Subject: Folding repair stand for our workshop range

Hello,

We supply tools to home mechanics, clubs and mobile bicycle workshops. Our customers want a folding repair stand that holds one bicycle off the ground by its seatpost, travels in a car boot and stands up in a minute without tools. We expect to sell 20,000 a year at a middle price.

It should carry bicycles up to 30 kg. Seatposts are 27.2, 30.9, 31.6 and 34.9 mm in diameter, and some users will clamp round frame tubes up to 45 mm. Posts are often greasy, and paint and carbon must not be marked. The weight of a bicycle never hangs exactly under its seatpost, and the stand must not tip or slip because of that.

People of different heights will use it, standing or seated. We want the middle of the grip at 1.35 m or more when raised, and at 1.2 m or less when lowered. The user must be able to turn the bicycle to any working angle, in steps no coarser than 10 degrees, and it must stay there while a stiff bolt is being loosened.

Open, the stand should fit on a floor area 1.3 m square. It will be used on garage floors, paving and rough ground. Folded, it may be 1.3 m long at most, over everything that sticks out, and it should weigh no more than 5.5 kg.

No control should need more than 100 N by hand. Once set, nothing that holds the bicycle up may be released by the bicycle's own weight.

It will be rained on, left in the sun and put away wet.

Please propose a design and tell us plainly where it is weak.

Regards,
Product manager, workshop equipment

## Design

## What the bicycle does to the stand

The brief asks for 30 kg, or 294 N. I take the weight as 200 mm from the seatpost, which gives 294 × 0.2 = 59 N m about the clamp's axis. Samples will be proof loaded to 441 N.

The clamp must also stand clear of the mast. Here the seatpost is 276 mm from the mast's axis.

## Three points on the floor, and a leaning mast

Three contacts stand firm on rough ground. An upright mast with three equal legs is the obvious layout. At the full 1.3 m width, with one leg under the clamp, a load 280 mm forward and 200 mm sideways lies only about 60 mm inside the triangle. It also needs a third leg.

I make the mast's own foot the rear corner and spread two legs forward, each 38° from the centre line. The mast leans 6° toward them, which puts the raised load 434 mm in front of the foot. With the weight 200 mm to one side it is then about 130 mm inside the triangle, or 100 mm when lowered. An upright mast on the same legs would leave only about 30 mm.

The legs are 25 × 45 × 2 aluminium box, 860 long. Off-centre, the worse tip carries about 155 N. Over the 508 mm to the strut's pivot that makes 79 N m, or about 30 MPa in bending.

## One collar folds both legs

A flat strut, 32 × 5 with holes 355 apart, ties each leg to a collar that slides on the mast. Raising the collar 456 mm swings both legs up 81°. The worse strut carries about 630 N, against a pinned buckling load of π²EI/L² = 1.8 kN.

Together the struts push the collar up with about 480 N, and I design for 520 N. A cam clamp with 1 kN in its rod grips with 2π × 1 kN × 0.2 = 1.26 kN. A spring pin through the mast stops the collar at the bottom.

Every leg and strut pivot is a steel sleeve clamped by its M8 bolt, with 0.5 mm of end play. The bolts can be tight while the joints stay free.

## Setting the height

A 40 × 2 tube slides in a 48 × 2 tube. A pin in a row of holes would hold without friction, but it gives steps, and the hole edges would run through the bearing. A second cam clamp sets any height.

At the collar, 294 N acts 347 mm out. This 102 N m combines with the 59 N m sideways to 118 N m, or 55 MPa in the upper tube. At the lower cross holes under the head it is about 60 MPa nominal. 6063-T6 yields at 160 MPa or more.

Acetal liners at the mouth and guides on the inner tube keep metal off metal. A small rib inside the lower tube runs between the guide halves, so the head cannot swivel away from the legs. The tubes still overlap 108 mm at full height, where the guides meet the liners.

Both cams stop 10° past their peak, so rod tension holds them shut.

## A head that locks under load

A fixed head would leave the clamp standing more than 300 mm out from the folded mast. The head therefore hinges down 95°.

A prop on the barrel drops onto a ledge of the mast's socket. The bicycle makes 294 × 0.243 = 71 N m about the hinge, and the prop stands 28.5 mm from it, so it carries 2.5 kN in compression. Over its 27 × 6 section that is 15 MPa. The load pushes straight through the prop's pin, so it does not swing the prop out.

## Turning the bicycle

A friction disc of 24.5 mm mean radius would need 59 / (0.0245 × 0.2) = 12 kN to hold the off-centre weight, far beyond a hand screw. Forty-eight face teeth with flanks at 30° need about 1.4 kN and give 7.5° steps. A crank at the rear draws them together with an M8 bolt. Two and a half turns back let a spring of about 60 N part them.

## Gripping the post

A quick cam has too little travel for posts from 27.2 mm and tubes to 45 mm, so a screw closes a hinged jaw. For 700 N at the post, the screw pulls 700 × 70 / 27 = 1.8 kN. By the usual bolt formula, 0.2 × 8 mm × 1.8 kN, that takes about 2.9 N m, or 53 N on a crank of 55 mm.

The V-shaped pads turn 700 N into four normal forces of 391 N. At a friction of only 0.2 they hold 313 N along the post. The pads are NBR, which bears grease. The feet are EPDM, which bears sun and ozone.

## Making 20,000 a year

Tubes and legs are sawn from extrusions, jig drilled and anodised. The lower tube needs its own die for the rib. Struts are blanked from 5052 strip.

The collars, bracket, head and jaws are PA6-GF30 mouldings. At this volume their tools pay, and one shot forms teeth, ribs and lugs. In return they need draft, even walls of about 4 mm and cored thick places. Where a drafted seat must fit a tube closely, straight lands do the fitting.

Cam levers are die-cast A380, and liners, guides and saddles are moulded acetal. Pads and feet are moulded rubber. Sleeves and spacers are sawn from steel tube, and the nut ring, which takes the hinge bolts inside the mast, from an aluminium extrusion. Springs are coiled from wire. Bolts, nuts, washers, rods, barrel nuts, pins and the tube plug are bought, with zinc or zinc flake on the steel fasteners.

## Order of assembly

The leg collar goes on the lower tube first, from below, because the stop pin then bars that way. The bracket, the nut ring, the struts and legs, the foot and the lower cam follow. The upper tube slides in with its guides, the liners close the mouth, and the height collar traps them. Then come the socket, the barrel with its latch, and the clamp. The stop nut on the jaw screw is locked on before the clamp joins the barrel, and the rear crank goes in last.

## Check against the brief

- **Load, 30 kg:** not met until the jaws bear 1,050 N of grip and the collars' ears bear twice the cam's force; at 700 N of grip the 441 N proof load would slip; slip, tilting and strength to be tested at 1,050 N with the stronger jaws, since friction of 0.2 is assumed and the jaws' grip has little reserve.
- **Tipping:** met on level ground for an upright bicycle, to be tested on rough ground; the load line stays about 100 mm inside with the weight 200 mm to one side, at the lowest setting. A turned bicycle swings its weight further out, and at about 335 mm the line leaves the triangle; that distance must be worked out, and the legs spread wider if it is reached.
- **Posts 27.2 to 34.9, tubes to 45:** met; the jaws close to about 23 mm and take 50 mm.
- **Marking and grease:** rubber pads; to be tested on painted and carbon posts at 1,050 N of grip.
- **Grip height:** met, 1,496 mm raised (least 1,350) and 1,054 mm lowered (most 1,200).
- **Turning:** steps met, all round in 7.5°; holding still while a stiff bolt is loosened isn't shown. At 1,050 N of grip the jaws leave at most 89 − 59 = 30 N m for the bolt, so their height and grip must be worked out for its torque and for a turned bicycle, then tested.
- **Floor area:** met, about 1.13 × 0.71 m within 1.3 m square.
- **Folded length:** met, about 1,150 mm over the rear crank, of 1,300 allowed.
- **Mass:** the aim is 4.5 kg and the estimate 4.7 kg, both inside 5.5 kg; to be weighed.
- **Hand force:** about 60 N estimated on the cams and 53 N on the jaw crank, or 79 N at 1,050 N of grip, and 41 N on the rear crank for 1.4 kN at the teeth; to be tested.
- **No release under load:** not met until the leg collar has its catch; the prop and the cams hold by their geometry; the collars' friction is to be tested.
- **Setting up:** no tools needed; the minute is to be tested.
- **Weather:** to be tested, once the springs, now only blackened, are of stainless wire or coated with zinc flake against rust, and the pads are of an NBR grade that bears ozone.
- **Price:** not costed.

The weak spots are these. At 700 N the jaws hold 313 N along the post against 294 N. Against tilting, their 85 mm height gives at most about 700 × 0.085 = 60 N m, where the off-centre weight asks for 59. Heavy bicycles therefore need the crank wound harder, and the jaws must be tested at that force. Jaws, hinge and screw must be made strong enough for a working grip of 1,050 N, which holds 470 N along the post and at most 89 N m against tilting. The proof load off centre asks for 441 × 0.2 = 88 N m, so tilting must be tested as well as slip. Friction alone keeps the legs down, so a cam set too loose lets the stand sink. The leg collar must get a catch that snaps under the stop pin and holds it down whatever the cam does. A cam set to twice its force roughly doubles the stress at the collar's ear roots, estimated at 55 MPa. The doubled stress, 110 MPa, is about where moist nylon breaks, so the ears of both collars must be thickened to bear the double force. The guides carry about 1 kN, perhaps on a small part of their face, so the pressure there must be worked out. The hinge hole and ledge of the socket and the moving jaw are the places to inspect after the 441 N test, above all with the load off centre. Creep of the nylon also needs long tests.

The model that follows still lacks the catch, the stronger jaws and the thicker ears. For the catch, a hook, its spring and its release have to be worked out so that they clear the struts and the folding legs. For the jaws, it is their height, their grip and the stress at that grip, 1,050 N or more, in the blades, at the hinge and round the screw's nut. For the ears, it is also the thickness of the band beside them, which bends with them and must still mould soundly and close on the tube. Each of the three keeps a bicycle from falling, so the stand can't be released until all three are drawn and tested.

design.py (build123d, millimetres) builds the pieces and their assembly, and ends with product, the parts list, where each made piece names the folder of its shop programs. Part 1 of 2:

FILE: design.py
"""Folding bicycle repair stand: two folding legs, a telescoping mast and a folding head with a turning clamp."""

from math import acos, atan2, cos, degrees, hypot, radians, sin, sqrt, tan

from build123d import *


WALL, RIB = 4, 3.5  # of the nylon mouldings
DRAFT, CORE_DRAFT = 1, 0.5
PIVOT, PIVOT_HOLE = 8, 8.2  # M8
SMALL, SMALL_HOLE = 5, 5.5  # M5
PLAY = 0.2
BORE_STOCK, BORE_DRAFT, LEAD_IN = 0.5, 0.6, 1.5  # of cored seats
LANDS, LAND_W, LAND_FIT = 8, 3, 0.08  # straight lands in a drafted seat, and their snug fit in the socket
WASHER_D, WASHER_T, SMALL_WASHER_T = 16, 1.6, 1
NYLON_WASHER_D, NYLON_WASHER_T, END_PLAY = 24, 2.5, 0.5

# Mast; heights run along it from the floor
LEAN = 6
LOWER_D, LOWER_L, LOWER_Z = 48, 805, 6
UPPER_D, UPPER_L = 40, 690
TUBE_WALL = 2
LOWER_TOP = LOWER_Z + LOWER_L
FOOT_D, FOOT_H = 58, 32
DRAIN_D, DRAIN_X, GUTTER_DEEP = 8, 14, 1.5  # in the foot's sole, at the low side of the nut ring's bore
SQUEEZE = 1.2  # of rubber on what it grips
NUT_RING_D, NUT_RING_BORE, NUT_RING_OFF, NUT_RING_UP, NUT_RING_FLAT = 43.6, 25, 6, 10, 20.5
LINER_L, LINER_LIP, GUIDE_L, SHELL_GAP = 60, 3, 45, 1.5
SHELL_D = LOWER_D - 2 * TUBE_WALL - 2 * PLAY
GUIDE_PEG, GUIDE_PEG_L, GUIDE_PEGS = 8, 2.4, (-12, 12)
BAND_TURN = 30  # of the height collar about the mast, so that its lever opens behind the folded far leg
SPINE_W, SPINE_R = 2 * (SHELL_GAP - PLAY), UPPER_D / 2 + 0.5  # a rib in the lower tube that keeps the head between the legs
KEY_H, KEY_R = 2, 23  # the liners' keys
GATE_FLAT = 23  # on the liner's lip, from the mast's axis
PLUG_HEAD, PLUG_DEEP = 5, 13
STOP_D, STOP_L = 6, 60  # the leg collar rests on its ends, and the lowered mast on its middle
GUIDE_Z = LOWER_TOP - LINER_L - GUIDE_L / 2

# Base; u runs out along a leg from its hinge, n square to it from the mast's axis
SPREAD, HINGE_Z = 38, 56
LEG_RISE = 3  # from square to the mast
LEG_W, LEG_H, LEG_R, LEG_L, LEG_TAIL, LEG_PIN = 25, 45, 5, 860, 26, 328
SLEEVE_D, SLEEVE_WALL, SLEEVE_HOLE = 12, 1.8, 12.1
CAP_L, CAP_END, CAP_WIDEST, CAP_W, CAP_UP, CAP_DOWN = 50, 6, 2, 36, 26.5, 32.4
STRUT_L, STRUT_W, STRUT_T = 355, 32, 5
CHEEK_N, BRACKET_FRONT, BRACKET_SEAM, NOSE_U = 29.5, 8, 18, 35.5
LEG_OUT = CHEEK_N + NYLON_WASHER_T + LEG_W + END_PLAY
LEG_N = LEG_OUT - (LEG_W + END_PLAY) / 2
LUG_U, LUG_T, LUG_H, LUG_Z = 40, 5, 26, -10
LUG_ROOT, LUG_KNEE, LUG_END, LUG_FLARE = 13, 27, 54, 14
STRUT_N = CHEEK_N - STRUT_T
LUG_N = STRUT_N - END_PLAY / 2
# Each pivot bolt clamps a sleeve against metal; the leg or the lug turns on the sleeve
HINGE_SLEEVE_L, KNEE_SLEEVE_L, LUG_SLEEVE_L = LEG_OUT - NUT_RING_FLAT, LEG_OUT - CHEEK_N, LUG_T + END_PLAY
LUG_BACK = STRUT_N - LUG_SLEEVE_L
SLIDER_UP, SLIDER_DOWN, SLIDER_R, SLIDER_ROD, SLIDER_BACK, SLIDER_FLARE = 16, 38, 28.3, 36, 43, 25

# Height collar and cam clamps
SLIT, EAR_Y, EAR_R, EAR_OUT, EAR_FLARE = 3, 15, 7.5, 11.5, 15
EAR_BLEND = 6  # from an ear's face into its band
BAND_DOWN, BAND_UP, BAND_D, GRIP_D = 44, 35, 56, 48.5
GRIP_BORE = UPPER_D + PLAY
BAND_Z = LOWER_TOP + LINER_LIP
BAND_SCREW_Z, BAND_ROD_Z, CROSS_SLIT_Z = -19, 23, 6.5
CAM_R, CAM_THROW, CAM_OVER, CAM_SWING, CAM_HEEL = 9.5, 2, 10, 90, 9  # the eccentric
LEVER_L, LEVER_W, LEVER_T, LEVER_TILT, LEVER_CURL = 70, 14, 6.5, 12, 11
LEVER_WEB_X, LEVER_FILLET, LEVER_BLEND = -0.5, 10, 40  # the blade thickens toward its root on the inner side
LEVER_SLOT, LEVER_BORE, LEVER_CORE = 5.4, 10.1, 9.8
ROOT_CORE_D, ROOT_CORE_L = 4.8, 10
CAM_WASHER_D, CAM_WASHER_T = 15, 1
SADDLE_D, SADDLE_T, SADDLE_FLOOR, SADDLE_R, SADDLE_SLOT = 17, 3.5, 2, 12, 8
CAM_REACH = SADDLE_R + CAM_THROW * cos(radians(CAM_OVER)) - sqrt((SADDLE_R - CAM_R) ** 2 - (CAM_THROW * sin(radians(CAM_OVER))) ** 2)
CAM_Y = EAR_Y + SADDLE_FLOOR + CAM_REACH
ROD_L, ROD_IN = 60, 4

# Head; x runs along the barrel from the hinge
HEAD_X, HEAD_Z, HEAD_TILT = 43, 1424, 10  # the hinge, from the mast's foot
SOCKET_TOP, SOCKET_L, SOCKET_BOLTS = -27, 73, (-49, -78)
UPPER_Z = HEAD_Z + SOCKET_TOP - WALL - UPPER_L
SOCKET_R, SHOULDER_H = UPPER_D / 2 + WALL, 11
SPACER_D, SPACER_WALL, SPACER_HOLE, SPACER_L = 8, 1.4, 8.1, 2 * SOCKET_R
TONGUE_Y, TONGUE_R = 14, 32
THRUST_LANDS, THRUST_LAND_W = (-20, 0, 20), 4  # in the barrel's cheeks
TONGUE_FOOT, TONGUE_KNEE, TONGUE_WALL = (-61, SOCKET_TOP - 2), (-57, -2), -28
TONGUE_CORE_L = 69
TONGUE_CELLS = [[(-25, -28), (-6, -4.5), (-7, -1.5), (-25, -1.5)], [(-25, 1.5), (-7, 1.5), (-6, 4), (-25, 22)],
                [(-25.5, 25.5), (-4, 6), (-1.5, 7), (-1.5, 29), (-14, 37), (-25.5, 35)], [(1.5, 7), (4, 5.5), (16, 15), (9, 20), (1.5, 22)],
                [(7, 1.5), (22, 1.5), (21, 6), (18, 12.5), (6, 3.5)], [(7, -1.5), (6, -4), (21, -19), (26, -12), (28, -2)],
                [(4, -6), (18.5, -21), (7, -31), (1.5, -32), (1.5, -7)], [(-1.5, -7), (-1.5, -32), (-26, -38.5), (-26, -34), (-4, -6)]]
AXIS_Z, BARREL_R, BARREL_BACK, BACK_R = 67, 24, -61, 29
CHEEK_Y = 20
CHEEK = [(-52, 50), (-34, 34), (-36, -18), (27, -27), (37, -4), (58, 24), (84, 50)]
LATTICE = [(26, -16), (30, -6), (36, 3), (43, 11), (49, 20), (55, 29), (63, 37), (49, 37)]
LATCH = (34, 23)
LATCH_Y, LATCH_HUB, PROP_L, PROP_T, PROP_ANGLE = 13.5, 8, 27, 6, 12
LATCH_BORE = 7.94  # a 5/16 inch drill, tight on a grooved pin of 8
TRIGGER_W, TRIGGER_T = 20, 5
SPRING_X, SPRING_Z, SPRING_PEG = 48, 21, 5.5
TEETH_X, TEETH_R = 101, 27
TEETH, TEETH_IN, TOOTH_H, FLANK = 48, 22, 2.6, 30  # pointed face teeth
TOOTH_ROOT = TOOTH_H / 2 + 0.1
HEAD_FOLD, HEAD_OVER, LATCH_LIFT = 95, 1.5, 30  # the head lifts past level so that the latch drops in

# Clamp; x runs along the barrel from the teeth
SPIGOT_R, SPIGOT_L, SPIGOT_END, NUT_COVER = 20.3, 110, 5, 2.5
NECK_R, NECK_L, SHELL_X = 24, 60, 31
NECK_BORE, SHELL_PEG, DRAW_GAP = 38.6, 8, 1.2
SPLINES, SPLINE_W, SPLINE_H, SPLINE_FLANK = (-15.5, -8, 8, 15.5), 3.5, 2, 8
JAW_EAR_X, JAW_EAR_Z, JAW_EAR_Y, JAW_EAR_HOLE = 49, 34, 11, 6.4
JAW_PIN = (77, 22)
JAW_H, JAW_W, WING_X, JAW_TIP, JAW_IN, JAW_OUT = 58, 85, 118, 175, 12, 36
HEEL, KNUCKLE_Z = 10, 35
KNUCKLE_Y = JAW_PIN[1] + HEEL
VEE_X, VEE_W, VEE_DEPTH = 147, 44, 11  # takes seatposts of 27.2 to 34.9 and tubes to 50
PAD_T, PAD_LIP, PAD_PEG, BARB_D, BARB_Y = 3.5, 5, 5, 6.4, 22
RIB_PITCH, BRACE_T, BRACE_X = (JAW_H - 5) / 4, 2.5, 17
PAD_PEGS = [(VEE_X + x, k * RIB_PITCH) for x in (-11, 11) for k in (-1.5, 1.5)]
SCREW_X, NUT_Y, NUT_WALL, SPRING_FLOOR, SPRING_BORE = 104, 22, 3, 31.5, 21
SLOT_X, SLOT_L = SCREW_X - 1.3, 16  # the jaw screw swings in it
WINDOW_X, WINDOW_L, WINDOW_W = SCREW_X + 3, 23, 16.5  # lets the stop nut reach the barrel nut
BALL_R, BALL_Y = 12, 29  # the dome that the jaw screw rocks on
SEAT_D, SEAT_BORE, SEAT_T, SEAT_MOUTH = 17, 9.6, 3.5, 14.5  # conical seat DIN 6319 D
SEAT_Z = BALL_R / cos(radians(30)) - SEAT_MOUTH / 2 * tan(radians(30))
JAW_OPEN, JAW_SHUT = 21, -9.7
HUB_R, HUB_L = 16, 32
HUB_FLOOR, HUB_ROOF, HANDLE_BOLT_L = 6, 15, 100
CRANK_ROOT, CRANK_L, CRANK_ANGLE, KNOB_R = (9, 26), 86, 38, 12.5
LOCK_TURNED, CRANK_TURNED = 32, -14  # the handles, from straight down and straight ahead
THRUST_D, THRUST_T = 30, 1.5
PITCH = 1.25
RELEASE = 2.5  # turns of the rear handle that let the spring part the teeth

# Standard parts: head diameter, head height, key; nut across flats, height of hexagon, height
BUTTON = {5: (9.5, 2.75, 3), 6: (10.5, 3.3, 4), 8: (14, 4.4, 5)}
LOCKNUT = {5: (8, 4.7, 6.2), 6: (10, 5.2, 7), 8: (13, 6.8, 9.2)}
HEX_AF, HEX_HEAD, HEX_NUT = 13, 5.3, 6.8
CAP_HEAD = (13, 8, 6)
CAM_NUT, JAW_NUT = (10, 12), (14, 30)  # barrel nuts

UP = (Align.CENTER, Align.CENTER, Align.MIN)
DOWN = (Align.CENTER, Align.CENTER, Align.MAX)
CUT, KEEP = Mode.SUBTRACT, Mode.INTERSECT


def slope(depth, angle=CORE_DRAFT):
    return depth * tan(radians(angle))


def facing(y, way=1):
    """A plane across y, with x as its first axis and its normal toward way * y."""
    return Plane((0, y, 0), x_dir=(1, 0, 0), z_dir=(0, way, 0))


def cored(at, way, d, *depths, draft=CORE_DRAFT):
    """A cored hole that is d across at its narrowest and widens along way, and against it for a second depth."""
    for sign, depth in zip((1, -1), depths):
        with Locations(Plane(at, z_dir=Vector(way) * sign)):
            Cone(d / 2, d / 2 + slope(depth, draft), depth, align=UP, mode=CUT)


def drilled(at, way, d, length=100):
    with Locations(Plane(at, z_dir=way)):
        Cylinder(d / 2, length, mode=CUT)


def seat_core(d, depth, slit_side=0):
    """The steel that cores a seat from z = 0 to depth: drafted, but for lands that stay true to d, with a lead-in at its mouth."""
    way = 1 if depth > 0 else -1
    mouth = d / 2 + PLAY / 2 + slope(abs(depth), BORE_DRAFT)
    with BuildPart(mode=Mode.PRIVATE) as core:
        with BuildSketch(Plane.XZ):
            Polygon((0, 0), (d / 2 + PLAY / 2, 0), (mouth, depth), (0, depth), align=None)
        revolve(axis=Axis.Z)
        with BuildSketch():
            with PolarLocations(d / 2, LANDS, 180 / LANDS):
                Rectangle(WALL, LAND_W + 2 * slope(abs(depth)))
            if slit_side:  # a land along each edge of a clamp's slit keeps its ears from tipping in
                with Locations((slit_side * d / 2, 0)):
                    Rectangle(WALL, SLIT + 2 * LAND_W + 2 * slope(abs(depth)))
        extrude(amount=depth, taper=CORE_DRAFT, mode=CUT)
        with BuildSketch(Plane.XZ):
            Polygon((0, 0), (d / 2, 0), (d / 2, depth - way * LEAD_IN), (mouth + PLAY, depth), (0, depth), align=None)
        revolve(axis=Axis.Z)
    return core.part


def on_leg(u, n, s=1):
    """Plan position of a point that is given along and square to one leg."""
    a = radians(SPREAD)
    return u * cos(a) - n * sin(a), s * (u * sin(a) + n * cos(a))


def both_sides(points):
    return [*points, *[(x, -y) for x, y in reversed(points) if abs(y) > 1e-6]]


# ---------------------------------------------------------------- base


def lower_section():
    with BuildSketch(mode=Mode.PRIVATE) as section:
        Circle(LOWER_D / 2)
        Circle(LOWER_D / 2 - TUBE_WALL, mode=CUT)
        with PolarLocations(SPINE_R, 1, BAND_TURN - 90):
            RectangleRounded(LOWER_D / 2 - SPINE_R - 1, SPINE_W, 0.4, align=(Align.MIN, Align.CENTER))
    return section.sketch


def make_lower_tube():
    with BuildPart() as tube:
        extrude(lower_section(), amount=LOWER_L)
        for s in (-1, 1):
            drilled((*on_leg(0, LOWER_D / 2, s), HINGE_Z - LOWER_Z), (*on_leg(0, 1, s), 0), SLEEVE_HOLE, 10)
        drilled((0, 0, STOP_Z - LOWER_Z), STOP_WAY, STOP_D)
    return tube.part


def nut_ring_section():
    with BuildSketch(mode=Mode.PRIVATE) as section:
        Circle(NUT_RING_D / 2)
        with Locations((NUT_RING_OFF, 0)):
            Circle(NUT_RING_BORE / 2, mode=CUT)
        with Locations([Location(on_leg(0, NUT_RING_FLAT + WALL / 2, s), s * SPREAD) for s in (-1, 1)]):
            Rectangle(NUT_RING_D, WALL, mode=CUT)
        with PolarLocations(SPINE_R - 2 * PLAY, 1, BAND_TURN - 90):
            RectangleRounded(WALL, SPINE_W + 2 * PLAY, 0.5, align=(Align.MIN, Align.CENTER), mode=CUT)
    return section.sketch


def make_nut_ring():  # takes the hinge bolts and seats their sleeves; keyed on the tube's rib and flush with its end
    with BuildPart() as nut:
        extrude(nut_ring_section(), amount=NUT_RING_UP)
        extrude(nut_ring_section(), amount=LOWER_Z - HINGE_Z)
        for s in (-1, 1):
            drilled((*on_leg(0, NUT_RING_FLAT, s), 0), (*on_leg(0, 1, s), 0), PIVOT, NUT_RING_D - 8)
    return nut.part


def make_foot():
    sole = Plane.XY.rotated((0, -LEAN, 0))  # lies flat on the floor
    with BuildPart() as foot:
        Cylinder(FOOT_D / 2, 2 * FOOT_H)
        split(bisect_by=sole)
        fillet(foot.faces().sort_by(Axis.Z)[0].edges(), 3)
        with Locations((0, 0, LOWER_Z)):
            Cylinder((LOWER_D - SQUEEZE) / 2, FOOT_H, align=UP, mode=CUT)
        drilled((DRAIN_X, 0, 0), (0, 0, 1), DRAIN_D)  # rain leaves the mast here, and by a gutter to the far side
        with BuildSketch(sole):
            with Locations((DRAIN_X, 0)):
                Rectangle(DRAIN_D - 2, FOOT_D, align=(Align.CENTER, Align.MIN))
        extrude(amount=GUTTER_DEEP, mode=CUT)
    return foot.part


def make_bracket(machined=True):
    """A wedge round the mast with a cheek for each leg, and a nose that covers their tails."""
    depth, outer_n, ring = HINGE_Z - FOOT_H + BRACKET_SEAM, LEG_N + LEG_W / 2, LOWER_D / 2 + WALL
    cheek = [on_leg(BRACKET_FRONT, CHEEK_N - 2 * WALL), *[on_leg(u, CHEEK_N + slope(BRACKET_SEAM - NYLON_WASHER_D / 2)) for u in (BRACKET_FRONT, -NOSE_U)]]
    nose = [on_leg(-NOSE_U, outer_n), on_leg(-NOSE_U - WALL, outer_n)]
    with BuildPart() as bracket:
        for amount in (-depth, WALL):
            with BuildSketch(Plane.XY.offset(BRACKET_SEAM)):
                Polygon(*both_sides(cheek + nose), align=None)
                Circle(ring + slope(depth))
            extrude(amount=amount, taper=CORE_DRAFT)
        inner, back, tip = CHEEK_N - RIB, nose[1][0] + RIB - 1, -(NOSE_U + RIB) / cos(radians(SPREAD))
        for amount in (-depth, WALL):  # core pockets
            with BuildSketch(Plane.XY.offset(BRACKET_SEAM + amount)) as pockets:
                Polygon(*both_sides([on_leg(0, LOWER_D / 2 - 1), on_leg(-14, inner), (-inner / sin(radians(SPREAD)), 0)]), align=None)
                Polygon(*both_sides([(tip, 0), (back, (tip - back) / tan(radians(SPREAD)))]), align=None)
                fillet(pockets.vertices(), 1)
            extrude(amount=-amount, taper=CORE_DRAFT, mode=CUT)
        cored((0, 0, BRACKET_SEAM), (0, 0, 1), LOWER_D + PLAY, WALL, depth, draft=BORE_DRAFT)
        for s in (-1, 1) if machined else ():
            drilled((*on_leg(0, ring, s), 0), (*on_leg(0, 1, s), 0), SLEEVE_HOLE, 16)
    return bracket.part


def make_leg():
    with BuildPart() as leg:
        with BuildSketch(Plane.YZ.offset(-LEG_TAIL)):
            RectangleRounded(LEG_W, LEG_H, LEG_R)
            RectangleRounded(LEG_W - 2 * TUBE_WALL, LEG_H - 2 * TUBE_WALL, LEG_R - TUBE_WALL, mode=CUT)
        extrude(amount=LEG_L)
        for u in (0, LEG_PIN):
            drilled((u, 0, 0), (0, 1, 0), SLEEVE_D + PLAY)
    return leg.part


def make_leg_cap():
    """A flared boot; the leg's end bottoms at x = 0."""
    mouth = (LEG_W + 4, LEG_H / 2 + 2, LEG_H / 2 + 2)
    rows = [(CAP_END - CAP_L, *mouth), (-18, CAP_W - 1, CAP_UP, CAP_DOWN - 1), (CAP_WIDEST, CAP_W, CAP_UP + 0.5, CAP_DOWN), (CAP_END, CAP_W - 6, CAP_UP - 3, CAP_DOWN - 3)]
    with BuildPart() as cap:
        for x, width, up, down in rows:
            with BuildSketch(Plane.YZ.offset(x)):
                with Locations((0, (up - down) / 2)):
                    RectangleRounded(width, up + down, LEG_R + 2)
        loft(ruled=True)
        with BuildSketch(Plane.YZ):
            RectangleRounded(LEG_W - SQUEEZE, LEG_H - SQUEEZE, LEG_R)
        extrude(amount=-CAP_L, mode=CUT)
    return cap.part


def make_sleeve(length):
    return ring(SLEEVE_D, SLEEVE_D - 2 * SLEEVE_WALL, length)


def make_strut():
    with BuildPart() as strut:
        with BuildSketch():
            SlotCenterToCenter(STRUT_L, STRUT_W)
            with GridLocations(STRUT_L, 0, 2, 1):
                Circle(PIVOT_HOLE / 2, mode=CUT)
        extrude(amount=STRUT_T)
    return strut.part


def ear_pockets(s):
    """Core one of the leg collar's ears from its side, and end at the band."""
    with BuildPart(mode=Mode.PRIVATE) as pockets:
        with BuildSketch(facing(s * (EAR_Y + WALL), -s)):
            with Locations([(9.5 - SLIDER_ROD, z) for z in (-5, 5)]):
                RectangleRounded(11, 5, 1.5)
        extrude(amount=EAR_Y - SLIT / 2, taper=DRAFT)
        Cylinder(SLIDER_R + PLAY, 4 * SLIDER_UP, mode=CUT)
    return pockets.part

def make_leg_collar(machined=True):
    """A slit ring with two clamp ears behind and two strut lugs in front."""
    flare = radians(SLIDER_FLARE)
    outside = [(LUG_END, LUG_N), (LUG_KNEE, LUG_N), (LUG_ROOT, LUG_N - WALL)]  # a lug's root turns in toward the ring
    lug_plan = outside + [(u, n - LUG_T) for u, n in outside[::-1]]
    with BuildPart() as collar:
        with BuildSketch(Plane.XZ):
            with Locations((-SLIDER_ROD, 0)):
                Circle(EAR_R)
                Polygon(*both_sides([(EAR_Y, EAR_R / cos(flare) + EAR_Y * tan(flare)), (-EAR_R * sin(flare), EAR_R * cos(flare))]), align=None)
        extrude(amount=EAR_Y + WALL, both=True, taper=DRAFT)
        with BuildSketch() as blend:
            Circle(SLIDER_R - PLAY)
            Rectangle(SLIDER_BACK, 2 * EAR_Y, align=(Align.MAX, Align.CENTER))
            fillet([v for v in blend.vertices() if -SLIDER_R < v.X < 0], EAR_BLEND)
        extrude(amount=SLIDER_UP, both=True, mode=KEEP)
        Cone(SLIDER_R, SLIDER_R - slope(SLIDER_UP), SLIDER_UP, align=UP)
        fillet(collar.edges().sort_by(Axis.Z)[-1], 1.5)
        Cone(SLIDER_R - slope(SLIDER_DOWN, BORE_DRAFT), SLIDER_R, SLIDER_DOWN, align=DOWN)
        for s in (-1, 1):
            for way, depth in ((1, SLIDER_UP), (-1, SLIDER_DOWN)):
                with BuildPart():
                    with BuildSketch(Plane((0, 0, 0), x_dir=(*on_leg(1, 0, s), 0), z_dir=(0, 0, way))) as plan:
                        Polygon(*[(u, s * way * n) for u, n in lug_plan][::s * way], align=None)
                        fillet(plan.vertices().group_by(Axis.X)[-1], 2)
                    extrude(amount=depth, taper=CORE_DRAFT)
                    split(bisect_by=Plane((*on_leg(LUG_END, 0, s), LUG_Z + way * LUG_H / 2), z_dir=(*on_leg(-slope(1, LUG_FLARE), 0, s), -way)))
            add(ear_pockets(s), mode=CUT)
        for depth in (SLIDER_UP, -SLIDER_DOWN):
            add(seat_core(LOWER_D + PLAY, depth, slit_side=-1), mode=CUT)
            with BuildSketch(Plane.XY.offset(depth)):
                Rectangle(2 * SLIDER_ROD, SLIT + 2 * slope(abs(depth), DRAFT), align=(Align.MAX, Align.CENTER))
            extrude(amount=-depth, taper=DRAFT, mode=CUT)
        cored((-SLIDER_ROD, 0, 0), (0, 1, 0), SMALL_HOLE, EAR_Y + 1, EAR_Y + 1)
        for s in (-1, 1) if machined else ():
            drilled((*on_leg(LUG_U, LUG_N - LUG_T / 2, s), LUG_Z), (*on_leg(0, 1, s), 0), SLEEVE_D + PLAY, 2 * LUG_T)
    return collar.part


# ---------------------------------------------------------------- telescope


def make_upper_tube():
    with BuildPart() as tube:
        with BuildSketch():
            Circle(UPPER_D / 2)
            Circle(UPPER_D / 2 - TUBE_WALL, mode=CUT)
        extrude(amount=UPPER_L)
        for z in GUIDE_PEGS:
            drilled((0, 0, GUIDE_Z + z - UPPER_Z), STOP_WAY, GUIDE_PEG + PLAY / 2)
        for z in SOCKET_BOLTS:
            drilled((0, 0, HEAD_Z + z - UPPER_Z), (1, 0, 0), SPACER_HOLE)
    return tube.part

def make_spacer():  # dowels socket and tube together, and takes the pull of its bolt
    return ring(SPACER_D, SPACER_D - 2 * SPACER_WALL, SPACER_L)


def half_disc(d, bottom, top):
    """Half a round bar along z, with its ends drafted toward +y."""
    with BuildPart(mode=Mode.PRIVATE) as disc:
        with BuildSketch(facing(SHELL_GAP)):
            with Locations((0, -(top + bottom) / 2)):
                Rectangle(2 * d, top - bottom)
        extrude(amount=d / 2, taper=CORE_DRAFT)
        Cylinder(d / 2, 4 * LINER_L, mode=KEEP)
    return disc.part


def make_liner():
    with BuildPart() as liner:
        add(half_disc(SHELL_D, -LINER_L, 1))
        add(half_disc(LOWER_D - 2 * PLAY, 0, LINER_LIP))
        split(bisect_by=Plane((GATE_FLAT, SHELL_GAP, 0), z_dir=(-1, -slope(1, DRAFT), 0)))  # a flat keeps the gate's vestige off the collar
        with BuildSketch(facing(UPPER_D / 2 - 1)):  # a key that stands in the height collar's slit or notch
            with Locations((0, -LINER_LIP)):
                Rectangle(SLIT - 2 * PLAY, 2 * KEY_H)
        extrude(amount=KEY_R - UPPER_D / 2 + 1, taper=CORE_DRAFT)
        Cylinder((UPPER_D + PLAY) / 2, 4 * LINER_L, mode=CUT)
    return liner.part


def make_guide():  # the lower tube's rib runs in the gap between the two halves
    with BuildPart() as guide:
        add(half_disc(SHELL_D, -GUIDE_L / 2, GUIDE_L / 2))
        Cylinder(UPPER_D / 2, 2 * GUIDE_L, mode=CUT)
        with BuildSketch(facing(UPPER_D / 2 + 0.5, -1)):
            with Locations([(0, z) for z in GUIDE_PEGS]):
                Circle(GUIDE_PEG / 2)
        extrude(amount=GUIDE_PEG_L, taper=DRAFT)
    return guide.part


BAND_EARS = [(LOWER_D / 2 + EAR_OUT, BAND_SCREW_Z), (UPPER_D / 2 + EAR_OUT, BAND_ROD_Z)]


def band_slits():
    reach = BAND_EARS[0][0] + EAR_R + 30
    with BuildPart() as slits:
        for z, width, height, depth in ((0, SLIT, 3 * BAND_DOWN, reach), (CROSS_SLIT_Z, 2 * BAND_D, SLIT - 0.5, reach - 3)):
            with BuildSketch(Plane.YZ.offset(reach)):
                with Locations((0, z)):
                    Rectangle(width + 2 * slope(reach - LOWER_D / 2), height + 2 * slope(reach - LOWER_D / 2))
            extrude(amount=-depth, taper=CORE_DRAFT)
    return slits.part


def key_notch():
    with BuildPart() as notch:
        with BuildSketch():
            with Locations((-KEY_R - 2 * PLAY, 0)):
                Rectangle(2 * WALL, SLIT, align=(Align.MIN, Align.CENTER))
        extrude(amount=KEY_H + 2 * PLAY, taper=DRAFT)
    return notch.part


def make_height_collar():
    """The lower band is screwed on the lower tube and traps the liner; a cross slit frees the upper band for the cam."""
    root = EAR_R / cos(radians(EAR_FLARE)) + slope(EAR_OUT + 2, EAR_FLARE)
    with BuildPart() as collar:
        with BuildSketch(Plane.XZ):
            Polygon((0, -BAND_DOWN), (BAND_D / 2 - 1.5, -BAND_DOWN), (BAND_D / 2, 1.5 - BAND_DOWN), (BAND_D / 2, 0), (GRIP_D / 2 - 0.5, WALL + 0.5),
                    (GRIP_D / 2 - 0.5, 9), (GRIP_D / 2 + 0.5, 10), (GRIP_D / 2 + 0.5, BAND_UP - 1.5), (GRIP_D / 2 - 1, BAND_UP), (0, BAND_UP), align=None)
        revolve(axis=Axis.Z)
        for (x, z), band in zip(BAND_EARS, (BAND_D / 2, GRIP_D / 2 + 0.5)):
            with BuildPart():
                with BuildSketch(Plane.XZ):
                    with Locations((x, z)):
                        Circle(EAR_R)
                        Polygon(*both_sides([(EAR_R * sin(radians(EAR_FLARE)), EAR_R * cos(radians(EAR_FLARE))), (-EAR_OUT - 2, root)]), align=None)
                extrude(amount=EAR_Y + WALL, both=True, taper=DRAFT)
                with BuildSketch(Plane.XY.offset(z)) as blend:
                    Circle(band - PLAY / 4)
                    Rectangle(2 * x, 2 * EAR_Y, align=(Align.MIN, Align.CENTER))
                    fillet([v for v in blend.vertices() if 0 < v.X < band], EAR_BLEND)
                extrude(amount=2 * EAR_R, both=True, mode=KEEP)
            for s in (-1, 1):  # core pockets with round ends
                with BuildSketch(facing(s * (EAR_Y + 1), -s)):
                    with Locations([(x - 7, s * z + k * WALL) for k in (-1, 1)]):
                        SlotOverall(6, WALL)
                extrude(amount=EAR_Y + 1 - SLIT / 2 - WALL, taper=DRAFT, mode=CUT)
            cored((x, 0, z), (0, 1, 0), SMALL_HOLE, EAR_Y, EAR_Y)
        add([seat_core(LOWER_D, -BAND_DOWN, slit_side=1), seat_core(GRIP_BORE, BAND_UP, slit_side=1), band_slits(), key_notch()], mode=CUT)
    return collar.part


def rod_slot():
    """The fan that the rod sweeps in the lever; its far end stops the open lever."""
    angles = (-4, CAM_SWING / 2, CAM_SWING)
    with BuildPart() as slot:
        with BuildSketch():
            for angle in angles:
                Rectangle(LEVER_L, SMALL + 0.04, rotation=angle, align=(Align.MAX, Align.CENTER))
            Polygon((0, 0), *[Vector(-LEVER_L, 0).rotate(Axis.Z, a) for a in angles], align=None)
        extrude(amount=LEVER_W, both=True)
        with BuildSketch(facing(-LEVER_L)):
            Rectangle(3 * LEVER_L, LEVER_SLOT + 2 * slope(LEVER_L, 2 * DRAFT))
        extrude(amount=LEVER_L + SMALL, taper=2 * DRAFT, mode=KEEP)
        with Locations(facing(0)):  # a pin on the same slide cores the blade's root from within
            Cone(ROOT_CORE_D / 2, ROOT_CORE_D / 2 - slope(ROOT_CORE_L, 3 * DRAFT), ROOT_CORE_L, align=UP)
    return slot.part


def make_cam_lever(machined=True):
    """Turns about z; its rod runs toward -x. When shut, the eccentric stands CAM_OVER past its peak and a flat heel lies on the saddle's rim."""
    centre = Vector(-CAM_THROW, 0).rotate(Axis.Z, CAM_OVER)
    rim = EAR_Y + SADDLE_T - CAM_Y - slope(LEVER_SLOT / 2, 2 * DRAFT)
    with BuildPart() as lever:
        with BuildSketch() as outline:
            with BuildLine(mode=Mode.PRIVATE) as spine:
                ThreePointArc((3, 0), (3, LEVER_L / 2), (-LEVER_CURL, LEVER_L - LEVER_T / 2))
            SlotArc(spine.line.edge(), LEVER_T)
            with Locations(centre):
                Circle(CAM_R)
            fillet([v for v in outline.vertices() if 0 < v.Y < CAM_R + 1 and v.X > 0], 4)
            root, heel = (LEVER_WEB_X, CAM_HEEL + 2), (rim, CAM_HEEL)
            Polygon((3, 0), (3, LEVER_L / 2), (LEVER_WEB_X, 0.6 * LEVER_L), root, heel, (rim, 0), align=None)
            for corner, radius in (((LEVER_WEB_X, LEVER_L / 2), LEVER_BLEND), (root, LEVER_FILLET), (heel, 1)):
                fillet(outline.vertices().sort_by_distance((*corner, 0))[0], radius)
        extrude(amount=LEVER_W / 2)
        draft(lever.faces().filter_by(Plane.XY, reverse=True), Plane.XY, 2 * DRAFT)
        mirror(about=Plane.XY)
        add(rod_slot(), mode=CUT)
        for z in (1, -1):
            with BuildSketch(Plane.XY.offset(z * LEVER_W / 2)):
                Circle(LEVER_CORE / 2)
            extrude(amount=-z * LEVER_W / 2, taper=3 * DRAFT, mode=CUT)
        if machined:
            Hole(LEVER_BORE / 2)
    return lever.part


def make_saddle():
    """The cam's bed, hollowed to its drafted faces; it floats on a slot as the eccentric turns."""
    with BuildPart() as saddle:
        with BuildSketch(Plane.YZ):
            Circle(SADDLE_D / 2)
        extrude(amount=SADDLE_T, taper=DRAFT)
        with Locations([Plane((SADDLE_FLOOR + SADDLE_R, 0, 0), z_dir=(0, 0, s)) for s in (-1, 1)]):
            Cone(SADDLE_R, SADDLE_R - slope(SADDLE_D, 2 * DRAFT), SADDLE_D, align=UP, mode=CUT)
        with BuildSketch(Plane.YZ):
            SlotOverall(SADDLE_SLOT, SMALL + PLAY)
        extrude(amount=SADDLE_T, mode=CUT)
    return saddle.part


# ---------------------------------------------------------------- head


def tilted(x, z, over=0):
    """From the barrel's axes to the mast's."""
    return Vector(x, z).rotate(Axis.Z, HEAD_TILT + over)


BROW, CROWN = (tilted(x, AXIS_Z - BARREL_R, HEAD_OVER) for x in (-6, -26))  # the lifted barrel stops on this edge


def tongue_core():
    with BuildPart() as core:
        with BuildSketch(Plane.XY.offset(SOCKET_TOP - 2 * WALL)):
            with Locations((TONGUE_WALL, 0)):
                RectangleRounded(TONGUE_WALL - TONGUE_FOOT[0] - 2, 2 * (TONGUE_Y - RIB), 1.5, align=(Align.MAX, Align.CENTER))
        extrude(amount=TONGUE_CORE_L, taper=CORE_DRAFT)
        for (x, z), (top_x, top_z) in ((TONGUE_FOOT, TONGUE_KNEE), (TONGUE_KNEE, (CROWN.X, CROWN.Y))):
            split(bisect_by=Plane((x + WALL, 0, z), z_dir=(top_z - z, 0, x - top_x)))
        with BuildSketch(Plane.XZ):  # the hollow of the shoulder
            with Locations((-HEAD_X, SOCKET_TOP)):
                Polygon((0, -2 * WALL), (SOCKET_R - 5, -2 * WALL), (SOCKET_R - 5.1, -2), (TONGUE_Y - 5, SHOULDER_H - 2), (0, SHOULDER_H - 2), align=None)
        revolve(axis=Axis((-HEAD_X, 0, 0), (0, 0, 1)))
    return core.part


def make_socket(machined=True):
    """A sleeve on the mast with a tongue; the latch stands on the ledge in the tongue's rim."""
    notch_r = Vector(*LATCH).dot(Vector(1, 0).rotate(Axis.Z, -PROP_ANGLE)) - PROP_T / 2
    with BuildPart() as socket:
        with BuildSketch(Plane.XZ) as tongue:
            Polygon(TONGUE_FOOT, (-HEAD_X + 14, TONGUE_FOOT[1]), (-HEAD_X + 14, -44), (8, -34), (20, -24), (15, 22), BROW, CROWN, TONGUE_KNEE, align=None)
            Circle(TONGUE_R)
            with BuildSketch(mode=CUT):
                with Locations(tilted(*LATCH)):
                    Circle(PROP_L)
                Circle(notch_r, mode=CUT)
            fillet(tongue.vertices().sort_by_distance((*TONGUE_KNEE, 0))[0], 25)
        extrude(amount=TONGUE_Y, both=True, taper=CORE_DRAFT)
        for s in (-1, 1):
            with BuildSketch(Plane.XZ.offset(s * TONGUE_Y)) as cells:
                for outline in TONGUE_CELLS:
                    Polygon(*outline, align=None)
                fillet(cells.vertices(), 1)
            extrude(amount=-s * (TONGUE_Y - WALL / 2), taper=DRAFT, mode=CUT)
        with Locations((-HEAD_X, 0, SOCKET_TOP)):
            Cylinder(SOCKET_R, SOCKET_L, align=DOWN)
            Cone(SOCKET_R, TONGUE_Y - 0.5, SHOULDER_H, align=UP)
        add(tongue_core(), mode=CUT)
        with Locations((-HEAD_X, 0, SOCKET_TOP - WALL)):
            add(seat_core(UPPER_D - LAND_FIT, WALL - SOCKET_L), mode=CUT)
        cored((0, 0, 0), (0, 1, 0), PIVOT_HOLE, TONGUE_Y, TONGUE_Y)
        for z in SOCKET_BOLTS if machined else ():
            drilled((-HEAD_X, 0, z), (1, 0, 0), SPACER_HOLE, 2 * SOCKET_R + 2)
    return socket.part


def tooth_gaps(at, way, turn):
    """Cuts face teeth in a ring about x that looks toward way. Flanks and ridges run to the axis, so that the teeth centre themselves."""
    with BuildPart(mode=Mode.PRIVATE) as gap:
        for r in (TEETH_IN - 0.7, TEETH_R + 1):
            half = r * tan(radians(180 / TEETH))
            high = half / 2 / tan(radians(FLANK))
            with BuildSketch(Plane.YZ.offset(r)):
                side = [(0.06 * half, -0.88 * high), (0.8 * half, 0.6 * high), (1.2 * half, high), (1.2 * half, TOOTH_H)]
                Polygon(*side, *[(-y, z) for y, z in side[::-1]], align=None)
        loft()
    with Locations(Plane(at, x_dir=(0, 0, 1), z_dir=(way, 0, 0))):
        with PolarLocations(0, TEETH, turn):
            add(gap.part, mode=CUT)


def tongue_slot():
    with BuildPart() as slot:
        with BuildSketch(Plane.XY.offset(-AXIS_Z)):
            with Locations((CHEEK[0][0] - 2, 0)):
                Rectangle(CHEEK[-1][0] - CHEEK[0][0] + 4, 2 * (TONGUE_Y + PLAY + slope(2 * AXIS_Z - BARREL_R)), align=(Align.MIN, Align.CENTER))
        extrude(amount=2 * AXIS_Z - 6, taper=CORE_DRAFT)
        for s in (-1, 1):  # straight lands take the tongue's side play out of the drafted slot
            with BuildSketch(Plane.XZ.offset(s * (TONGUE_Y + PLAY / 2))):
                with Locations([(x, 0) for x in THRUST_LANDS]):
                    Trapezoid(THRUST_LAND_W + 4 * slope(AXIS_Z), 2 * AXIS_Z, 90 - CORE_DRAFT, rotation=180)
            extrude(amount=s * WALL, mode=CUT)
    return slot.part


def make_barrel():
    axis, root, front = Axis((0, 0, AXIS_Z), (1, 0, 0)), TEETH_X - TOOTH_ROOT, TEETH_X + TOOTH_H / 2
    bore = lambda x: SPIGOT_R + PLAY - slope(TEETH_X - x)
    with BuildPart() as barrel:
        with BuildSketch(Plane.XZ) as cheek:
            Polygon(*CHEEK, (CHEEK[-1][0], AXIS_Z - 8), (CHEEK[0][0], AXIS_Z - 8), align=None)
            fillet([v for v in cheek.vertices() if v.Y < 40 and v.X < 0 or -10 < v.Y < 40], 12)
            fillet(cheek.vertices().sort_by(Axis.Y)[0], 2)
        extrude(amount=CHEEK_Y, both=True, taper=DRAFT)
        add(tongue_slot(), mode=CUT)
        for s in (-1, 1):  # the cheeks step in under the barrel
            with BuildSketch(facing(s * CHEEK_Y, -s)):
                with Locations((0, s * AXIS_Z)):
                    Rectangle(2 * TEETH_X, 2 * BARREL_R - 4)
            extrude(amount=2, taper=45, mode=CUT)
        with BuildSketch(Plane.XZ):
            with Locations((0, AXIS_Z)):
                Polygon((BARREL_BACK, 0), (root, 0), (root, TEETH_IN - 0.1), (front, TEETH_IN), (front, TEETH_R), (TEETH_X - 5, TEETH_R), (TEETH_X - 7.5, BARREL_R),
                        (BARREL_BACK + 4.5, BARREL_R), (BARREL_BACK + RIB, BACK_R), (BARREL_BACK + 1, BACK_R), (BARREL_BACK, BACK_R - 1), align=None)
        revolve(axis=axis)
        with Locations((SPRING_X, 0, AXIS_Z - BARREL_R + 1)):
            Cone(SPRING_PEG / 2 - 0.5, SPRING_PEG / 2, 5, align=DOWN)
        cored((BARREL_BACK + WALL, 0, AXIS_Z), (1, 0, 0), 2 * bore(BARREL_BACK + WALL), front - BARREL_BACK)
        cored((BARREL_BACK + WALL, 0, AXIS_Z), (-1, 0, 0), PIVOT + 0.5, WALL)
        tooth_gaps((TEETH_X, 0, AXIS_Z), 1, 0)
        for s in (-1, 1):
            with BuildSketch(facing(s * CHEEK_Y, -s)):
                with Locations([(x, s * z) for x, z in LATTICE]):
                    RectangleRounded(6, 6, 1, rotation=s * 52)
            extrude(amount=2, taper=3 * DRAFT, mode=CUT)
            cored((0, s * TONGUE_Y, 0), (0, s, 0), PIVOT_HOLE, CHEEK_Y)
        drilled((LATCH[0], 0, LATCH[1]), (0, 1, 0), PIVOT + 0.3)  # passes the grooved pin's ridges
    return barrel.part


def make_latch(machined=True):
    """A prop and a trigger on one hub; drawn in place, about the head's hinge."""
    x, z = LATCH
    with BuildPart() as latch:
        with BuildSketch(Plane.XZ):
            with Locations(LATCH):
                Rectangle(PROP_T, 2 * PROP_L, rotation=-PROP_ANGLE, align=(Align.CENTER, Align.MAX))
                Circle(PROP_L, mode=KEEP)
                Circle(LATCH_HUB)
        extrude(amount=LATCH_Y, both=True, taper=CORE_DRAFT)
        with BuildSketch(Plane.XZ):  # the trigger
            with BuildLine(mode=Mode.PRIVATE) as spine:
                ThreePointArc((62, 27), (74, 17), (81, 2))
            SlotArc(spine.line.edge(), TRIGGER_T)
            Polygon((x, SPRING_Z - TRIGGER_T), (55.5, SPRING_Z - TRIGGER_T), (63.8, 25.5), (60.2, 28.5), (53.5, SPRING_Z), (x, SPRING_Z), align=None)
        extrude(amount=TRIGGER_W / 2, both=True, taper=DRAFT)
        with Locations((SPRING_X, 0, SPRING_Z - 1)):
            Cone(SPRING_PEG / 2, SPRING_PEG / 2 - 0.5, 4, align=UP)
        cored((x, 0, z), (0, 1, 0), LATCH_BORE - 2 * BORE_STOCK, LATCH_Y, LATCH_Y)
        if machined:
            drilled((x, 0, z), (0, 1, 0), LATCH_BORE)
    return latch.part


def hub_core():
    with BuildPart() as core:
        with BuildSketch(Plane.XY.offset(HUB_ROOF)) as hollow:
            Circle(HUB_R - 2 - RIB)
            split(bisect_by=Plane.YZ.offset(-WALL / 2), keep=Keep.BOTTOM)
            fillet(hollow.vertices(), 1)
        extrude(amount=2 * CRANK_L, taper=-CORE_DRAFT)
    return core.part


def make_handle_bolt():
    return Pos(0, 0, HUB_FLOOR) * make_hexagon(HEX_AF, HEX_HEAD, shank=HANDLE_BOLT_L)


def make_handle():
    """A crank about z, moulded over the head of an M8 hexagon bolt."""
    arm = Plane((CRANK_ROOT[0], 0, CRANK_ROOT[1]), x_dir=(sin(radians(CRANK_ANGLE)), 0, cos(radians(CRANK_ANGLE))), z_dir=(0, 1, 0))
    with BuildPart() as handle:
        with BuildSketch(Plane.XZ):
            Polygon((0, 0), (HUB_R, 0), (HUB_R, 10), (HUB_R - 2, 15), (HUB_R - 2, 21), (HUB_R - 1, 24), (HUB_R - 1, HUB_L - 4), (HUB_R - 4, HUB_L - 0.5), (0, HUB_L), align=None)
        revolve(axis=Axis.Z)
        with BuildSketch(arm) as crank:
            Polygon((-6, 0), (CRANK_L, 0), (CRANK_L - 2, KNOB_R), (CRANK_L - 12, KNOB_R), (CRANK_L - 24, 7), (-6, 10), align=None)
            fillet([v for v in crank.vertices() if v.X > CRANK_L / 2 and v.Y > 1], 4)
        revolve(axis=Axis(arm.origin, arm.x_dir))
        for s in (-1, 1):
            with BuildSketch(arm.offset(s * HUB_R)) as flutes:
                Polygon((-13, 0.5), (-3, -7), (2, -4), (CRANK_L - 23, -2.5), (CRANK_L - 23, 2.5), (-3, 4.5), (-8, 7), align=None)
                for k in (-1, 1):
                    Polygon(*[(CRANK_L - u, k * r) for u, r in ((20, 1.7), (3.5, 1.7), (4.5, 8.5), (12, 8.5), (20, 5))[::k]], align=None)
                fillet(flutes.vertices(), 1.2)
            extrude(amount=-s * (HUB_R - WALL / 2), taper=CORE_DRAFT, mode=CUT)
        add([hub_core(), make_handle_bolt()], mode=CUT)
        with BuildSketch(Plane.XZ):
            Polygon((10, 0), (13, 0), (12.7, HUB_ROOF - RIB), (10.3, HUB_ROOF - RIB), align=None)
        revolve(axis=Axis.Z, mode=CUT)
    return handle.part

# ---------------------------------------------------------------- clamp


def neck(x):
    return NECK_R - slope(x - 10)


def splines(depth):
    """Four keys along the neck on the side of +y; the ear screws draw their sloping flanks into its grooves."""
    with BuildPart(mode=Mode.PRIVATE) as keys:
        with BuildSketch(Plane.YZ.offset(SHELL_X)):
            with Locations([(sqrt(NECK_R**2 - z**2), z) for z in SPLINES]):
                Polygon(*both_sides([(y, SPLINE_W / 2 + slope(y, SPLINE_FLANK)) for y in (WALL, -1.5 * WALL)]), align=None)
        extrude(amount=NECK_L + 2 - SHELL_X, taper=-CORE_DRAFT)
        Cone(neck(0) - depth, neck(2 * NECK_L) - depth, 2 * NECK_L, rotation=(0, 90, 0), align=UP, mode=CUT)
    return keys.part


def make_draw_nut(bore=PIVOT):
    return Plane.YZ.offset(SPIGOT_END - SPIGOT_L).location * make_hexagon(HEX_AF, HEX_NUT, bore=bore)


def make_arm(machined=True):
    """A spigot, a toothed flange and a splined neck for the jaws; the spigot's end is moulded over the draw nut."""
    end, floor, tips = SPIGOT_R - slope(SPIGOT_L), SPIGOT_END - SPIGOT_L, -TOOTH_H / 2
    inner, boss, cover = end - RIB, HEX_AF / 2 + WALL, floor + HEX_NUT + NUT_COVER
    with BuildPart() as arm:
        with BuildSketch():
            Polygon((-SPIGOT_L, 0), (cover, 0), (cover, boss), (floor, boss + 0.3), (floor, inner), (5, inner + slope(5 - floor)), (5, NECK_BORE / 2),
                    (NECK_L, NECK_BORE / 2 + slope(NECK_L)), (NECK_L, neck(NECK_L)), (6, neck(6)), (5, TEETH_R - 0.05), (TOOTH_ROOT, TEETH_R), (tips, TEETH_R - 0.1),
                    (tips, TEETH_IN), (TOOTH_ROOT, TEETH_IN - 0.1), (TOOTH_ROOT, SPIGOT_R), (1 - SPIGOT_L, end), (-SPIGOT_L, end - 1), align=None)
        revolve(axis=Axis.X)
        tooth_gaps((0, 0, 0), -1, 180 / TEETH)
        add([Rot(a, 0, 0) * splines(SPLINE_H) for a in (0, 180)], mode=CUT)
        add(make_draw_nut(bore=0), mode=CUT)
        cored((floor, 0, 0), (-1, 0, 0), PIVOT + 0.5, SPIGOT_END)
        cored((floor + HEX_NUT, 0, 0), (1, 0, 0), PIVOT + 0.5, NUT_COVER)
        if machined:
            drilled((JAW_EAR_X, 0, 0), (0, 1, 0), SHELL_PEG)
    return arm.part


def neck_room():
    with BuildPart() as room:
        Cone(neck(0), neck(NECK_L + 1), NECK_L + 1, rotation=(0, 90, 0), align=UP)
        split(bisect_by=Plane((NECK_L + 0.1, NECK_R, 0), z_dir=(-1, -slope(1, DRAFT), 0)))
    return room.part


def jaw_mouth():
    """The room on the inner side of a blade."""
    with BuildPart() as mouth:
        with BuildSketch():
            Polygon((SCREW_X, 0), (2 * JAW_TIP, 0), *vee(SCREW_X, 2 * JAW_TIP, JAW_IN)[::-1], align=None)
        extrude(amount=JAW_W, both=True)
        with BuildSketch(facing(0)):
            with Locations((NECK_L + WALL, 0)):
                Rectangle(NECK_L, 2 * (KNUCKLE_Z - WALL), align=(Align.MIN, Align.CENTER))
        extrude(amount=JAW_IN, taper=DRAFT)
    return mouth.part

def ear_cores():
    with BuildPart() as cores:
        with BuildSketch(facing(0)):
            with Locations([(JAW_EAR_X, z) for z in (-NECK_R - 3.7, NECK_R + 3.7)]):
                RectangleRounded(9, 3, 1)
        extrude(amount=JAW_EAR_Y - RIB, taper=DRAFT)
    return cores.part


def half_shell():
    """Half of the socket that grips the arm's neck, on the side of +y, with two ears, keys for the torque and a peg against pulling off."""
    with BuildPart(mode=Mode.PRIVATE) as shell:
        with BuildSketch(facing(0)):
            with Locations((SHELL_X, 0)):
                Rectangle(NECK_L + WALL - 1 - SHELL_X, 4 * NECK_R, align=(Align.MIN, Align.CENTER))
        extrude(amount=JAW_OUT, taper=DRAFT)
        Cylinder(NECK_R + WALL, 4 * NECK_L, rotation=(0, 90, 0), mode=KEEP)
        with BuildSketch(facing(0)):
            with Locations((JAW_EAR_X, 0)):
                SlotCenterToCenter(2 * JAW_EAR_Z, 2 * EAR_R, rotation=90)
        extrude(amount=JAW_EAR_Y, taper=DRAFT)
        with BuildSketch(facing(0)):  # ribs tie the ears to the jaw
            with Locations([(JAW_EAR_X, s * (KNUCKLE_Z - WALL / 2 - PLAY)) for s in (-1, 1)]):
                Rectangle(NECK_L + 2 - JAW_EAR_X, WALL, align=(Align.MIN, Align.CENTER))
        extrude(amount=JAW_EAR_Y, taper=DRAFT)
        add(neck_room() - splines(SPLINE_H - PLAY), mode=CUT)
        with BuildSketch(facing(NECK_R + 1, -1)):
            with Locations((JAW_EAR_X, 0)):
                Circle((SHELL_PEG - PLAY) / 2)
        extrude(amount=WALL + 1.5, taper=CORE_DRAFT)
        cored((JAW_EAR_X, NECK_R, 0), (0, 1, 0), SHELL_PEG / 2, 2 * WALL)
        add(ear_cores(), mode=CUT)
        for z in (-JAW_EAR_Z, JAW_EAR_Z):
            cored((JAW_EAR_X, 0, z), (0, 1, 0), JAW_EAR_HOLE, JAW_EAR_Y)
    return shell.part


def vee(start, end, y):
    """The jaw's face in plan, y from the middle, with its V groove."""
    return [(start, y), (VEE_X - VEE_W / 2, y), (VEE_X, y + VEE_DEPTH), (VEE_X + VEE_W / 2, y), (end, y)]


def jaw_blade(root):
    """A ribbed blade on the side of +y, from root to the tip, widened round the V groove."""
    with BuildPart(mode=Mode.PRIVATE) as blade:
        with BuildSketch(facing(JAW_IN)) as plate:
            Polygon(*both_sides([(root, JAW_H / 2), (WING_X, JAW_H / 2), (WING_X, JAW_W / 2), (JAW_TIP, JAW_W / 2)]), align=None)
            fillet([v for v in plate.vertices() if v.X > root], 2)
        extrude(amount=JAW_OUT - JAW_IN, taper=CORE_DRAFT)
        with BuildPart(mode=CUT):  # pockets between the ribs
            with BuildSketch(facing(JAW_OUT)) as pockets:
                for a, b in ((root - RIB, SCREW_X), (SCREW_X, VEE_X), (VEE_X, JAW_TIP + RIB)):
                    with Locations([((a + b) / 2, k * RIB_PITCH) for k in (-1.5, -0.5, 0.5, 1.5)]):
                        Rectangle(b - a - RIB + 0.5, RIB_PITCH - RIB + PLAY)
                for a, b in ((WING_X + RIB / 2, VEE_X), (VEE_X, JAW_TIP + RIB)):
                    with Locations([((a + b) / 2, k * (JAW_H + JAW_W - 5) / 4) for k in (-1, 1)]):
                        Rectangle(b - a - RIB + 0.5, (JAW_W - JAW_H) / 2 - 2.5)
                with Locations([Location((SCREW_X + i * BRACE_X, k * RIB_PITCH), -45 * i * k) for i in (-1, 1) for k in (-1, 1)]):
                    Rectangle(2 * sqrt(2) * RIB_PITCH, BRACE_T, mode=CUT)  # a diamond of ribs stiffens the blade against twist
                fillet(pockets.vertices(), 0.8)
            extrude(amount=JAW_IN - JAW_OUT, taper=CORE_DRAFT)
            with BuildSketch():
                Polygon(*vee(0, 2 * JAW_TIP, JAW_IN + WALL)[::-1], (0, 0), (2 * JAW_TIP, 0), align=None)
            extrude(amount=JAW_W, both=True, mode=CUT)
        add(jaw_mouth(), mode=CUT)
        with BuildSketch():
            Polygon((VEE_X + 8, JAW_OUT), (JAW_TIP + 5, JAW_IN + WALL), (JAW_TIP + 5, JAW_OUT), align=None)
        extrude(amount=JAW_W, both=True, mode=CUT)
        for x, z in PAD_PEGS:
            cored((x, JAW_IN, z), (0, 1, 0), PAD_PEG - 0.2, JAW_OUT)
    return blade.part


def make_fixed_jaw():
    with BuildPart() as jaw:
        add(jaw_blade(NECK_L + 1))
        with BuildSketch(facing(0)):  # a channel, whose flanges bear the hinge block's lugs and run out into the blade
            Polygon(*both_sides([(NECK_L + 0.6, KNUCKLE_Z), (JAW_PIN[0] + HEEL, KNUCKLE_Z), (SCREW_X, JAW_H / 2 - 1)]), align=None)
        extrude(amount=JAW_IN + RIB, taper=CORE_DRAFT)
        with BuildSketch(facing(0)):
            with Locations((NECK_L + 0.6, 0)):
                Rectangle(RIB, JAW_H + 1, align=(Align.MIN, Align.CENTER))
        extrude(amount=JAW_OUT, taper=CORE_DRAFT)
        add(jaw_mouth(), mode=CUT)
        add(half_shell())
        with BuildSketch(facing(JAW_IN)):
            with Locations((SCREW_X, 0)):
                Circle(SPRING_BORE / 2 + WALL)
        extrude(amount=JAW_OUT - JAW_IN, taper=CORE_DRAFT)
        with BuildPart():
            with Locations((SCREW_X, BALL_Y, 0)):
                Sphere(BALL_R)
            split(bisect_by=facing(JAW_OUT - 1))
        cored((SCREW_X, SPRING_FLOOR, 0), (0, -1, 0), SPRING_BORE, SPRING_FLOOR)
        with Locations(Plane((SCREW_X, SPRING_FLOOR, 0), z_dir=(0, 1, 0))):
            Cone(PIVOT_HOLE / 2 + 0.05, PIVOT_HOLE / 2 + slope(BALL_R, 2 * DRAFT), BALL_R, align=UP, mode=CUT)
    return jaw.part


def make_hinge_block(machined=True):
    with BuildPart() as block:
        add(half_shell())
        with BuildSketch(facing(0)):
            with Locations((NECK_L + 0.6, 0)):
                Rectangle(JAW_PIN[0] + HEEL - NECK_L, 2 * KNUCKLE_Z, align=(Align.MIN, Align.CENTER))
            with Locations((NECK_L + 0.5 + WALL, 0)):
                Rectangle(NECK_L, JAW_H + PLAY, align=(Align.MIN, Align.CENTER), mode=CUT)
        extrude(amount=KNUCKLE_Y, taper=CORE_DRAFT)
        with BuildSketch():
            with Locations((JAW_PIN[0] + HEEL, KNUCKLE_Y)):
                Rectangle(2 * HEEL, 2 * HEEL)
            with Locations(JAW_PIN):
                Circle(HEEL + 0.5, mode=CUT)
            with Locations((JAW_PIN[0] - HEEL / 2, DRAW_GAP)):  # only the lugs' toes touch the fixed jaw: the ear screws have a gap to draw
                Rectangle(NECK_L, WALL, align=Align.MAX)
        extrude(amount=JAW_W, both=True, mode=CUT)
        if machined:
            drilled((*JAW_PIN, 0), (0, 0, 1), PIVOT_HOLE)
    return block.part


def nut_bore(way):
    with BuildPart(mode=Mode.PRIVATE) as core:
        with Locations(Plane((SCREW_X, NUT_Y + PLAY / 2, 0), z_dir=(0, 0, way))):
            Cone((JAW_NUT[0] + PLAY) / 2, (JAW_NUT[0] + PLAY) / 2 + slope(JAW_W), JAW_W, align=UP)
    return core.part


def make_moving_jaw():
    boss = JAW_NUT[0] / 2 + NUT_WALL
    with BuildPart() as jaw:
        add(jaw_blade(JAW_PIN[0] - HEEL))
        with BuildSketch():  # the heel
            Polygon((NECK_L, KNUCKLE_Y), (JAW_PIN[0] - HEEL, KNUCKLE_Y), (JAW_PIN[0] + HEEL, JAW_OUT), (NECK_L, JAW_OUT), align=None)
        extrude(amount=JAW_W, both=True, mode=CUT)
        with BuildSketch():  # a tube across the blade shuts the barrel nut in
            with Locations((SCREW_X, NUT_Y)):
                Circle(boss)
                Polygon((-boss - 0.2, JAW_IN + 1 - NUT_Y), (boss + 0.2, JAW_IN + 1 - NUT_Y), (boss, 0), (-boss, 0), align=None)
        extrude(amount=JAW_H / 2 - 0.5, both=True)
        add([nut_bore(1), nut_bore(-1)], mode=CUT)
        with BuildSketch(facing(JAW_OUT, -1)):
            with Locations((WINDOW_X, 0)):
                RectangleRounded(WINDOW_L, WINDOW_W, 2)
        extrude(amount=JAW_OUT - NUT_Y - 2, taper=CORE_DRAFT, mode=CUT)
        with BuildSketch(facing(JAW_OUT, -1)):
            with Locations((SLOT_X, 0)):
                SlotOverall(SLOT_L, PIVOT + 1)
        extrude(amount=JAW_OUT - JAW_IN, taper=CORE_DRAFT, mode=CUT)
        drilled((*JAW_PIN, 0), (0, 0, 1), PIVOT_HOLE)
    return jaw.part
